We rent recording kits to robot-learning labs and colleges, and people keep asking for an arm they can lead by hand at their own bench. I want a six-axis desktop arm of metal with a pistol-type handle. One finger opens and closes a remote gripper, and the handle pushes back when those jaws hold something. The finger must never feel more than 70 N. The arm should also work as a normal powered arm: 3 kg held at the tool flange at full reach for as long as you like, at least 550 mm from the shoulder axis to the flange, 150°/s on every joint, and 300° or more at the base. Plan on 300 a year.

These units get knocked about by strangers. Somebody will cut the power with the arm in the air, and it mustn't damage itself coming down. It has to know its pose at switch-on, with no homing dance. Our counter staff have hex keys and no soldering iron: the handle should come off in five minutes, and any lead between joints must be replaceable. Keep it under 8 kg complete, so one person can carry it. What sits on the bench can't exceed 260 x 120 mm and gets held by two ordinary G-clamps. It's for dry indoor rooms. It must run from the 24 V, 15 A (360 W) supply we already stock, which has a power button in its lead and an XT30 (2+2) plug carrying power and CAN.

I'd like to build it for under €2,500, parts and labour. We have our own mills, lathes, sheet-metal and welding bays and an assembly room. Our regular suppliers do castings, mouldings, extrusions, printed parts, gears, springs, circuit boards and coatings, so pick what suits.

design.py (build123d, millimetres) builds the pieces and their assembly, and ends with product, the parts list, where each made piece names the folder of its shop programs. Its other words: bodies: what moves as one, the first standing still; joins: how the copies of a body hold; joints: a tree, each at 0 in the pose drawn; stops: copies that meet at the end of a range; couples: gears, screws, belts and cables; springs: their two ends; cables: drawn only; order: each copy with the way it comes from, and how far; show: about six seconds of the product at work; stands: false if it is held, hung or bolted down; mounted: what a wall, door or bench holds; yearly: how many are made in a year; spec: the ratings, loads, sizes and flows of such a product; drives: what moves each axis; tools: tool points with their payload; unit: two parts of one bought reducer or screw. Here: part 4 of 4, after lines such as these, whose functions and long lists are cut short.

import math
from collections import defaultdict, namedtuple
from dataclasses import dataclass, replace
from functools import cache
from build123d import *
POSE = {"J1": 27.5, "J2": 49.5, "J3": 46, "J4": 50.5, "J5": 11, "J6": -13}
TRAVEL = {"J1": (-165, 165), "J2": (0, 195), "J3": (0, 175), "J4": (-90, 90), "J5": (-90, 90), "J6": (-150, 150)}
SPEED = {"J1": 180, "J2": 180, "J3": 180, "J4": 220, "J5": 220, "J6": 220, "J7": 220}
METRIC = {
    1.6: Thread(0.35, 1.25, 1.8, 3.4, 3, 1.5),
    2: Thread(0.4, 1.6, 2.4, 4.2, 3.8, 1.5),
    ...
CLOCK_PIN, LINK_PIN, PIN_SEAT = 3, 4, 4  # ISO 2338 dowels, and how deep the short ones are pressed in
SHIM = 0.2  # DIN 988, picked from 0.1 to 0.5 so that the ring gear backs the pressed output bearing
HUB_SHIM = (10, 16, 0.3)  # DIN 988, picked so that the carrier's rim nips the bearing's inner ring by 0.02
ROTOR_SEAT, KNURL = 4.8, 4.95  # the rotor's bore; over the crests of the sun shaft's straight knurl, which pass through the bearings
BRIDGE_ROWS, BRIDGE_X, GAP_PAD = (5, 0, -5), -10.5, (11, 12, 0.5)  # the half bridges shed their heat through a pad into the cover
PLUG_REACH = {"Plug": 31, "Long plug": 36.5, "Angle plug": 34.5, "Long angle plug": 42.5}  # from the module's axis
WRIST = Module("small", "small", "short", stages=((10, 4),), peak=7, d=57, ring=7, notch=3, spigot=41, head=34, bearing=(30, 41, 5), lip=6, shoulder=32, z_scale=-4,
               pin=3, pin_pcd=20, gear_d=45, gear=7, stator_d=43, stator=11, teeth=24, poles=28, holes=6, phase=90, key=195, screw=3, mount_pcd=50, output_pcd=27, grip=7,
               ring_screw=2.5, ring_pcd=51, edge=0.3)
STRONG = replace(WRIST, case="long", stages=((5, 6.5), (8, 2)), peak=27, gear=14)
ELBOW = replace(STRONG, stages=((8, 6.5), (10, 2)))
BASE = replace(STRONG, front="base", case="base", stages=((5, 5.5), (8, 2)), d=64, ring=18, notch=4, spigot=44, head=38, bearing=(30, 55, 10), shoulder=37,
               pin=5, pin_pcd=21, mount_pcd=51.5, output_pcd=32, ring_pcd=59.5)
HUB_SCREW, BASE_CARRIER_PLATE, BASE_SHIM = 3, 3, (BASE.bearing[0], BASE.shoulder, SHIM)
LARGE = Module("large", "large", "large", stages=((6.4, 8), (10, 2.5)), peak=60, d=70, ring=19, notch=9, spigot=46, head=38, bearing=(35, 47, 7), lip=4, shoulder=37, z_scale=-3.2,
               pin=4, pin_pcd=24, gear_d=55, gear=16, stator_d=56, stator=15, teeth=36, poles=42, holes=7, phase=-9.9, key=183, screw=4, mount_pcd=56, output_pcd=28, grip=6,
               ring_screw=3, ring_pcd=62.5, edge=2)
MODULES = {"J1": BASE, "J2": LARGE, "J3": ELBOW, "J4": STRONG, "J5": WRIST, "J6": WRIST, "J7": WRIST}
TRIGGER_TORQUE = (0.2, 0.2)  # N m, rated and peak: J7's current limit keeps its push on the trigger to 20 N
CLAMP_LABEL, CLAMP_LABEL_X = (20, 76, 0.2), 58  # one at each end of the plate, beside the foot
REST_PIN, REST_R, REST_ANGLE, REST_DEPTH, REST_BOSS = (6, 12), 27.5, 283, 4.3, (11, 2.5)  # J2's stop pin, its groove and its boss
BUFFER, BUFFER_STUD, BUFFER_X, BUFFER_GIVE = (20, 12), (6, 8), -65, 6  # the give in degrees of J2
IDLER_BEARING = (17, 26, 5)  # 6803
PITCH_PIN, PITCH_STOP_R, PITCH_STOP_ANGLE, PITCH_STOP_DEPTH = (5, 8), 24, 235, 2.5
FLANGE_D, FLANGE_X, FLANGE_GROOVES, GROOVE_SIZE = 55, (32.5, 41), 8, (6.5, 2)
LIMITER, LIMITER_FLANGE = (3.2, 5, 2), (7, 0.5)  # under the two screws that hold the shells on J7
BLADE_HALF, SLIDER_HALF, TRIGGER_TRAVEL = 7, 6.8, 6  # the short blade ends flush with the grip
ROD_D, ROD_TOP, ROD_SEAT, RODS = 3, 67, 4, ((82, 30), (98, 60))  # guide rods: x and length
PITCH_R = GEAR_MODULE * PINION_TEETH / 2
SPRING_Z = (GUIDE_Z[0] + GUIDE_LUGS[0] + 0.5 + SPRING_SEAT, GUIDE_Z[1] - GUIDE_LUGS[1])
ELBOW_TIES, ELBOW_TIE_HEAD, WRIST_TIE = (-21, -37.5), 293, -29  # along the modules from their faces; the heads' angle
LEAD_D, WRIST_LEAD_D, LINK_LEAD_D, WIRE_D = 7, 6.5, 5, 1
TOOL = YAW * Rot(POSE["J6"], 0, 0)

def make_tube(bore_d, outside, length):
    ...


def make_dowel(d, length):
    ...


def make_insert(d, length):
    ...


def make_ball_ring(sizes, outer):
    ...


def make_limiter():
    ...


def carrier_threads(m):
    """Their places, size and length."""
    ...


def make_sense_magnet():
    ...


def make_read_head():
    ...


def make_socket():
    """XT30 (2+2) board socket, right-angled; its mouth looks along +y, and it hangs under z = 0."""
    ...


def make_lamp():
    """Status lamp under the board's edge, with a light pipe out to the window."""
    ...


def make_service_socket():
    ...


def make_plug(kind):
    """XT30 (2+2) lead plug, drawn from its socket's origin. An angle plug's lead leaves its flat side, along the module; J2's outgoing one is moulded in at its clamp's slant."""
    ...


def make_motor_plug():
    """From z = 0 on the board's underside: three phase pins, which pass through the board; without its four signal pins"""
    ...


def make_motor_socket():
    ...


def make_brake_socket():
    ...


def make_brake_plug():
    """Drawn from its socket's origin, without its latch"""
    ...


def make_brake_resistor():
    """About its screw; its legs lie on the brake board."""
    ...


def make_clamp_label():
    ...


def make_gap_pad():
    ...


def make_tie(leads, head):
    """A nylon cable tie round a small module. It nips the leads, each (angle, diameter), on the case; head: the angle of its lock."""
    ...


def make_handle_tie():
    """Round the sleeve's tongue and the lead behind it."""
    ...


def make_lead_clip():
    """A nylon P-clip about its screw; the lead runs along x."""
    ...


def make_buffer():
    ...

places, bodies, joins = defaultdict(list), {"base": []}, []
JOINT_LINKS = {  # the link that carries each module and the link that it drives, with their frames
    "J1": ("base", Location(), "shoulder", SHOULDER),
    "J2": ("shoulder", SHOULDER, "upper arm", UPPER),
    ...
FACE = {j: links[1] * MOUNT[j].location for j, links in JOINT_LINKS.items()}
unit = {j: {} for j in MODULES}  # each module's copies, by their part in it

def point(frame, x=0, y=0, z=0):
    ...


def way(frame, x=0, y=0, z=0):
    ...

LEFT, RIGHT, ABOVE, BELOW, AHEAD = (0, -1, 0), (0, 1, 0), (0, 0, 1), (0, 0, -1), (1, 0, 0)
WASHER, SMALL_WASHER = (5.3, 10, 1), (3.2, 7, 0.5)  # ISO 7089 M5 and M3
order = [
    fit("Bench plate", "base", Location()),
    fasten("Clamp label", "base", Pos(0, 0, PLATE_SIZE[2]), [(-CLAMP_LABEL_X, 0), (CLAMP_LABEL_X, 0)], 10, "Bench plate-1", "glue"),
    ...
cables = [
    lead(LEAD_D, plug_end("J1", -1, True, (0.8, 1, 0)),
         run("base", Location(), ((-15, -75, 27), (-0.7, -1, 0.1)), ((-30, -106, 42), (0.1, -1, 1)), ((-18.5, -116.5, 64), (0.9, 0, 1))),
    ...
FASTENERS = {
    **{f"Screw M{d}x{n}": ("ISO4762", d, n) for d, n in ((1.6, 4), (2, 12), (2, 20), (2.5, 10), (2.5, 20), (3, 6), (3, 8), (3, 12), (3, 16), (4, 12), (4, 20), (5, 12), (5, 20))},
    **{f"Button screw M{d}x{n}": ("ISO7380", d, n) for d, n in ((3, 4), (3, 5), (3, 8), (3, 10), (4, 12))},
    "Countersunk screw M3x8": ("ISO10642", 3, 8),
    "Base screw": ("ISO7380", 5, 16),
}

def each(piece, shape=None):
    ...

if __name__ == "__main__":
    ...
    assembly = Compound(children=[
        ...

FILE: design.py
        *each("Idler bearing outer ring", make_ball_ring(IDLER_BEARING, True)),  # Idler bearing outer ring
        *each("Sense magnet", make_sense_magnet()),  # Sense magnet
        *each("Encoder head", make_read_head()),  # Encoder head
        *each("Socket", make_socket()),  # Socket
        *each("Plug", make_plug("Plug")),  # Plug
        *each("Long plug", make_plug("Long plug")),  # Long plug
        *each("Angle plug", make_plug("Angle plug")),  # Angle plug
        *each("Long angle plug", make_plug("Long angle plug")),  # Long angle plug
        *each("Motor plug", make_motor_plug()),  # Motor plug
        *each("Motor socket", make_motor_socket()),  # Motor socket
        *each("Gap pad", make_gap_pad()),  # Gap pad
        *each("Clamp label", make_clamp_label()),  # Clamp label
        *each("Brake socket", make_brake_socket()),  # Brake socket
        *each("Brake plug", make_brake_plug()),  # Brake plug
        *each("Brake resistor", make_brake_resistor()),  # Brake resistor
        *each("Lamp", make_lamp()),  # Lamp
        *each("Service socket", make_service_socket()),  # Service socket
        *each("Elbow tie", make_tie(((90, LINK_LEAD_D),), ELBOW_TIE_HEAD)),  # Elbow tie
        *each("Wrist tie", make_tie(((90, LINK_LEAD_D), (270, WRIST_LEAD_D)), 180)),  # Wrist tie
        *each("Handle tie", make_handle_tie()),  # Handle tie
        *each("Lead clip", make_lead_clip()),  # Lead clip
        *each("Rest buffer", make_buffer()),  # Rest buffer
        *each("Dowel 3x8", make_dowel(CLOCK_PIN, 8)),  # Dowel 3x8
        *each("Stop pin", make_dowel(LINK_PIN, 10)),  # Stop pin
        *each("Rest pin", make_dowel(*REST_PIN)),  # Rest pin
        *each("Pitch stop pin", make_dowel(*PITCH_PIN)),  # Pitch stop pin
        *each("Roll stop pin", make_dowel(CLOCK_PIN, 10)),  # Roll stop pin
        *each("Dowel 4x12", make_dowel(LINK_PIN, 12)),  # Dowel 4x12
        *each("Short guide rod", make_dowel(ROD_D, RODS[0][1])),  # Short guide rod
        *each("Long guide rod", make_dowel(ROD_D, RODS[1][1])),  # Long guide rod
        *each("Washer M3", make_tube(*SMALL_WASHER)),  # Washer M3
        *each("Washer M5", make_tube(*WASHER)),  # Washer M5
        *each("Limiter", make_limiter()),  # Limiter
        *each("Insert M3", make_insert(3, 5)),  # Insert M3
        *each("Screw M1.6x4"),  # Screw M1.6x4
        *each("Screw M2x12"),  # Screw M2x12
        *each("Screw M2x20"),  # Screw M2x20
        *each("Screw M2.5x10"),  # Screw M2.5x10
        *each("Screw M2.5x20"),  # Screw M2.5x20
        *each("Screw M3x6"),  # Screw M3x6
        *each("Screw M3x8"),  # Screw M3x8
        *each("Screw M3x12"),  # Screw M3x12
        *each("Screw M3x16"),  # Screw M3x16
        *each("Screw M4x12"),  # Screw M4x12
        *each("Screw M4x20"),  # Screw M4x20
        *each("Screw M5x12"),  # Screw M5x12
        *each("Screw M5x20"),  # Screw M5x20
        *each("Button screw M3x4"),  # Button screw M3x4
        *each("Button screw M3x5"),  # Button screw M3x5
        *each("Button screw M3x8"),  # Button screw M3x8
        *each("Button screw M3x10"),  # Button screw M3x10
        *each("Button screw M4x12"),  # Button screw M4x12
        *each("Countersunk screw M3x8"),  # Countersunk screw M3x8
        *each("Base screw"),  # Base screw
    ])


def made(name, material="aluminium 6061-T6", finish="#1d1d20 anodised aluminium"):
    return {name: {"folder": name.lower().replace(" ", "_"), "material": material, "finish": finish}}


def bought(name, what, finish="steel", **more):
    return {name: {"bought": what, "finish": finish, **more}}


def module_pieces():
    pieces = {}
    for m, kind, grams in ((WRIST, "crossed roller bearing RAU3005", 11), (BASE, "crossed roller bearing RB3010", 58), (LARGE, "thin-section ball bearing 6807 ZZ", 13)):
        what = "{}, {} x {} x {}".format(kind, *m.bearing)
        pieces |= made(f"Front ring {m.front}") | made(f"Output flange {m.front}", HARD_ALUMINIUM, "aluminium")
        pieces |= made(f"Rear cover {m.front}") | made(f"Lead guide {m.front}", NYLON[0], "white plastic")
        pieces |= bought(f"Output bearing {m.front} inner ring", what, grams=grams) | bought(f"Output bearing {m.front} outer ring", what, grams=grams + 3)
    # At rated torque and full speed, J2 and J3 need 22.3 V; the peak currents need 12 V at most.
    for m, rpm_a_volt, ohms, grams in ((WRIST, 130, 0.9, (55, 28)), (LARGE, 100, 0.35, (135, 52))):
        motor = f"frameless outer-rotor motor {m.stator_d} x {m.stack:g} with thermistor, {m.teeth} slots, {m.poles} poles of N42SH, 24 V, {rpm_a_volt} rpm/V, {ohms} ohm, {m.motor:.2f} N m"
        pieces |= made(f"Stator seat {m.size}", finish="aluminium") | made(f"Rotor disc {m.size}", HARD_ALUMINIUM, "aluminium")
        pieces |= made(f"Plug plate {m.size}", "stainless steel 304", "stainless steel")
        pieces |= bought(f"Stator {m.size}", motor, "copper", grams=grams[0]) | bought(f"Magnet ring {m.size}", motor, grams=grams[1])
        pieces |= bought(f"Encoder ring {m.size}", f"magnetic encoder ring {m.head} x {m.head + 2} x 3, coded for absolute reading over one turn", "dark grey plastic", grams=1.5)
        pieces |= bought(f"Shim {m.size}", f"shim ring DIN 988, {m.gear_d - 10} x {m.gear_d} x {SHIM}", grams=1)
    pieces |= bought("Hub shim", "shim ring DIN 988, {} x {} x {}".format(*HUB_SHIM), grams=0.3)
    pieces |= bought("Base hub shim", "precision shim ring {} x {} x {}".format(*BASE_SHIM), grams=0.6)
    for m, grams in ((WRIST, (19, 38, 4)), (STRONG, (37, 72, 4)), (BASE, (35, 78, 4)), (ELBOW, (37, 72, 4)), (LARGE, (52, 125, 4))):
        reducer = f"planetary reducer set {m.name}, {m.gear_d} mm, its sun shaft knurled to {KNURL}"
        top, (holes, d, length) = m.z_carrier + PIN_SEAT, carrier_threads(m)
        threads = [{"male": False, "d": d, "pitch": METRIC[d].pitch, "from": [x, y, top], "to": [x, y, top - length]} for x, y in holes]
        pieces |= made(f"Case {m.case}") | bought(f"Ring gear {m.name}", reducer, grams=grams[0])
        pieces |= bought(f"Planet carrier {m.name}", reducer, grams=grams[1], threads=threads) | bought(f"Sun shaft {m.name}", reducer, grams=grams[2])
    return pieces


def drive(j, m):
    rated, peak = TRIGGER_TORQUE if j == "J7" else (m.rated, m.peak)
    return {"joint": j, "by": [unit[j]["stator"], unit[j]["magnets"]], "rated": rated, "peak": peak, "speed": SPEED[j], "brake": False}


def hinge(name, on, moves, frame, axis, **more):
    return {"name": name, "type": "hinge", "on": on, "moves": moves, "at": point(frame), "axis": way(frame, *axis), **more}


AXES = {"J1": ABOVE, "J2": BELOW, "J3": ABOVE, "J4": BELOW, "J5": BELOW, "J6": ABOVE, "J7": BELOW}  # along or against each module's output
TRIGGER_TURN = math.degrees(TRIGGER_TRAVEL / PITCH_R)
RANGES = {j: [low - POSE[j], high - POSE[j]] for j, (low, high) in TRAVEL.items()} | {"J7": [0, TRIGGER_TURN]}
HARD_ALUMINIUM = "aluminium 7075-T6"
BROWN_PLUGS = ("Long plug", "Angle plug")
NYLON = ("PA12", "#202024 plastic")

product = {
    "name": "Six-axis desktop with leader handle",
    "yearly": 300,
    "pieces": {
        **made("Bench plate", "mild steel S235", "#202024 paint"),
        **{k: v for name in ("Pedestal", "Upper arm left", "Upper arm right", "Forearm left", "Forearm right", "Idler hub", "Joint cap",
                             "Side plate left", "Side plate right", "Wrist carrier", "Wrist angle", "Tool flange", "Tool adapter") for k, v in made(name).items()},
        **{k: v for name in ("Clamp block", "Wrist cap", "Handle left", "Handle right", "Handle sleeve", "Trigger", "Lead bush", "Elbow bush", "Lead clamp") for k, v in made(name, *NYLON).items()},
        **module_pieces(),
        **made("Shoulder bracket", HARD_ALUMINIUM),
        **made("Trigger output", HARD_ALUMINIUM, "aluminium"),
        **made("Drive board", "FR4", "black plastic"),
        **made("Brake board", "FR4", "black plastic"),
        **made("Pinion", "brass C360", "brass"),
        **made("Rack", "stainless steel 303", "stainless steel"),
        **made("Trigger spring", "stainless steel 304", "stainless steel"),
        **{name: {"bought": f"{kind} M{d}x{length}", "finish": "stainless steel" if name == "Base screw" else "blackened steel"} for name, (kind, d, length) in FASTENERS.items()},
        **{f"Dowel {size}": {"bought": f"ISO2338 {size}"} for size in ("3x8", "4x12")},
        **bought("Stop pin", "hardened and ground dowel pin ISO 8734, 4 m6 x 10", grams=1),

        **bought("Rest pin", "hardened and ground dowel pin ISO 8734, {} m6 x {}".format(*REST_PIN), grams=2.6),
        **bought("Pitch stop pin", "hardened and ground dowel pin ISO 8734, {} m6 x {}".format(*PITCH_PIN), grams=1.2),
        **bought("Roll stop pin", "hardened and ground dowel pin ISO 8734, 3 m6 x 10", grams=0.6),
        **{name: {"bought": f"ISO2338 {ROD_D}x{length}"} for name, (_, length) in zip(("Short guide rod", "Long guide rod"), RODS)},
        **{f"{name} bearing {ring} ring": {"bought": f"BEARING {size}"} for name, size in (("Rotor", 685), ("Idler", 6803)) for ring in ("inner", "outer")},
        **{f"Washer M{d}": {"bought": f"ISO7089 M{d}"} for d in (3, 5)},
        **bought("Limiter", "headed and knurled compression limiter for M3, {1} x {2}".format(*LIMITER), "brass", grams=0.3),
        "Insert M3": {"bought": "INSERT M3x5"},
        "Sense magnet": {"bought": "MAGNET 6x2"},
        **bought("Encoder head", "absolute off-axis magnetic encoder read head, 3.3 V", "black plastic", grams=0.3),
        **bought("Socket", "XT30 (2+2) board socket, 24 V 15 A and CAN", "black plastic", grams=1.5),
        **{k: v for name in PLUG_REACH for k, v in bought(name, f"XT30 (2+2) lead {name.lower()}, 24 V 15 A and CAN", "#5a3a30 plastic" if name in BROWN_PLUGS else "black plastic", grams=1.5).items()},
        **bought("Motor plug", "keyed pin header, 3 contacts of 15 A and 4 for signals", "black plastic", grams=0.6),
        **bought("Motor socket", "bottom-entry board socket, 3 contacts of 15 A and 4 for signals", "black plastic", grams=0.6),
        **bought("Brake socket", "latching board socket Pico-Lock 2.0, 2 contacts of 6.5 A", "black plastic", grams=0.2),
        **bought("Brake plug", "latching crimp plug Pico-Lock 2.0, 2 contacts of 6.5 A", "black plastic", grams=0.1),
        **bought("Brake resistor", "thick-film power resistor TO-220, 3.6 ohm 50 W, insulated back", "black plastic", grams=2),
        **bought("Gap pad", "self-adhesive thermal gap pad {} x {} x {}, 5 W/mK".format(*GAP_PAD), "grey plastic", material="silicone", grams=0.2),
        **bought("Lamp", "LED with right-angle light pipe, green, 2.1 V 20 mA", "#25e060 plastic", grams=0.1),
        **bought("Service socket", "low-profile wire socket, 4 pins, 1.0 pitch", "white plastic", grams=0.2),
        **bought("Elbow tie", "cable tie 4 x 250", "black plastic", material="PA6", grams=1),
        **bought("Wrist tie", "cable tie 4 x 250", "black plastic", material="PA6", grams=1),
        **bought("Handle tie", "cable tie 2.5 x 100", "black plastic", material="PA6", grams=0.2),
        **bought("Clamp label", "self-adhesive polyester label {} x {}, printed: Tighten both clamps before you move the arm or switch it on".format(*CLAMP_LABEL), "#f0c020 plastic", grams=0.4),
        **bought("Lead clip", "nylon P-clip for a 4.8 lead, M3", "black plastic", material="PA6", grams=0.3),
        **bought("Rest buffer", "polyurethane buffer {} x {}, 80 Shore A, on a steel stud M{} x {}".format(*BUFFER, *BUFFER_STUD), "black rubber", material="TPU", grams=8,
                 threads=[{"male": True, "d": BUFFER_STUD[0], "pitch": METRIC[BUFFER_STUD[0]].pitch, "from": [0, 0, 0], "to": [0, 0, -BUFFER_STUD[1]]}]),
    },
    "bodies": bodies,
    "joins": joins,
    "joints": [
        *[hinge(j, on, moves, FACE[j], AXES[j], range=RANGES[j]) for j, (on, _, moves, _) in JOINT_LINKS.items()],
        *[hinge(f"{j} rotor", on, f"{j} rotor", FACE[j], AXES[j]) for j, (on, *_) in JOINT_LINKS.items()],
        {"name": "trigger", "type": "slide", "on": "tool", "moves": "trigger", "at": point(TOOL, RODS[1][0], 0, SPRING_Z[1]), "axis": way(TOOL, *BELOW), "range": [0, TRIGGER_TRAVEL]},
    ],
    "couples": [
        *[{"follows": f"{j} rotor", "drive": j, "ratio": m.ratio, "between": [unit[j]["sun"], unit[j]["carrier"]], "unit": True} for j, m in MODULES.items()],
        {"follows": "trigger", "drive": "J7", "ratio": TRIGGER_TRAVEL / TRIGGER_TURN, "between": ["Rack-1", "Pinion-1"]},
    ],
    "stops": [{"joint": "trigger", "at": end, "between": ["Trigger-1", "Handle left-1"]} for end in (0, TRIGGER_TRAVEL)],
    "springs": [{"copy": "Trigger spring-1", "from": ["tool", point(TOOL, RODS[1][0], 0, SPRING_Z[0])], "to": ["trigger", point(TOOL, RODS[1][0], 0, SPRING_Z[1])]}],
    "drives": [drive(j, m) for j, m in MODULES.items()],
    "tools": [{"on": "Tool flange-1", "at": point(TOOL, FLANGE_X[1]), "payload_kg": 3}],
    "cables": cables,
    "order": order,
    "stands": False,
    "mounted": ["Bench plate-1"],  # by the user's two G-clamps
    "spec": {"grams": 4200 + 670 + 1650, "volts": 24, "watts": 360},
    "show": [
        {"move": {"J1": -55, "J2": 35, "J3": 15, "J4": -15, "J5": -11, "J6": 13}, "seconds": 1.3},
        {"move": {"J2": 62, "J3": 20, "J4": -10}, "seconds": 0.8},
        {"move": {"J7": TRIGGER_TURN}, "seconds": 0.5},
        {"move": {"J2": 30, "J3": 45, "J4": -30}, "seconds": 0.8},
        {"move": {"J1": 40, "J5": 35, "J6": 100}, "seconds": 1.2},
        {"move": {"J7": 0}, "seconds": 0.4},
        {"move": {j: 0 for j in TRAVEL}, "seconds": 1.2},
    ],
}
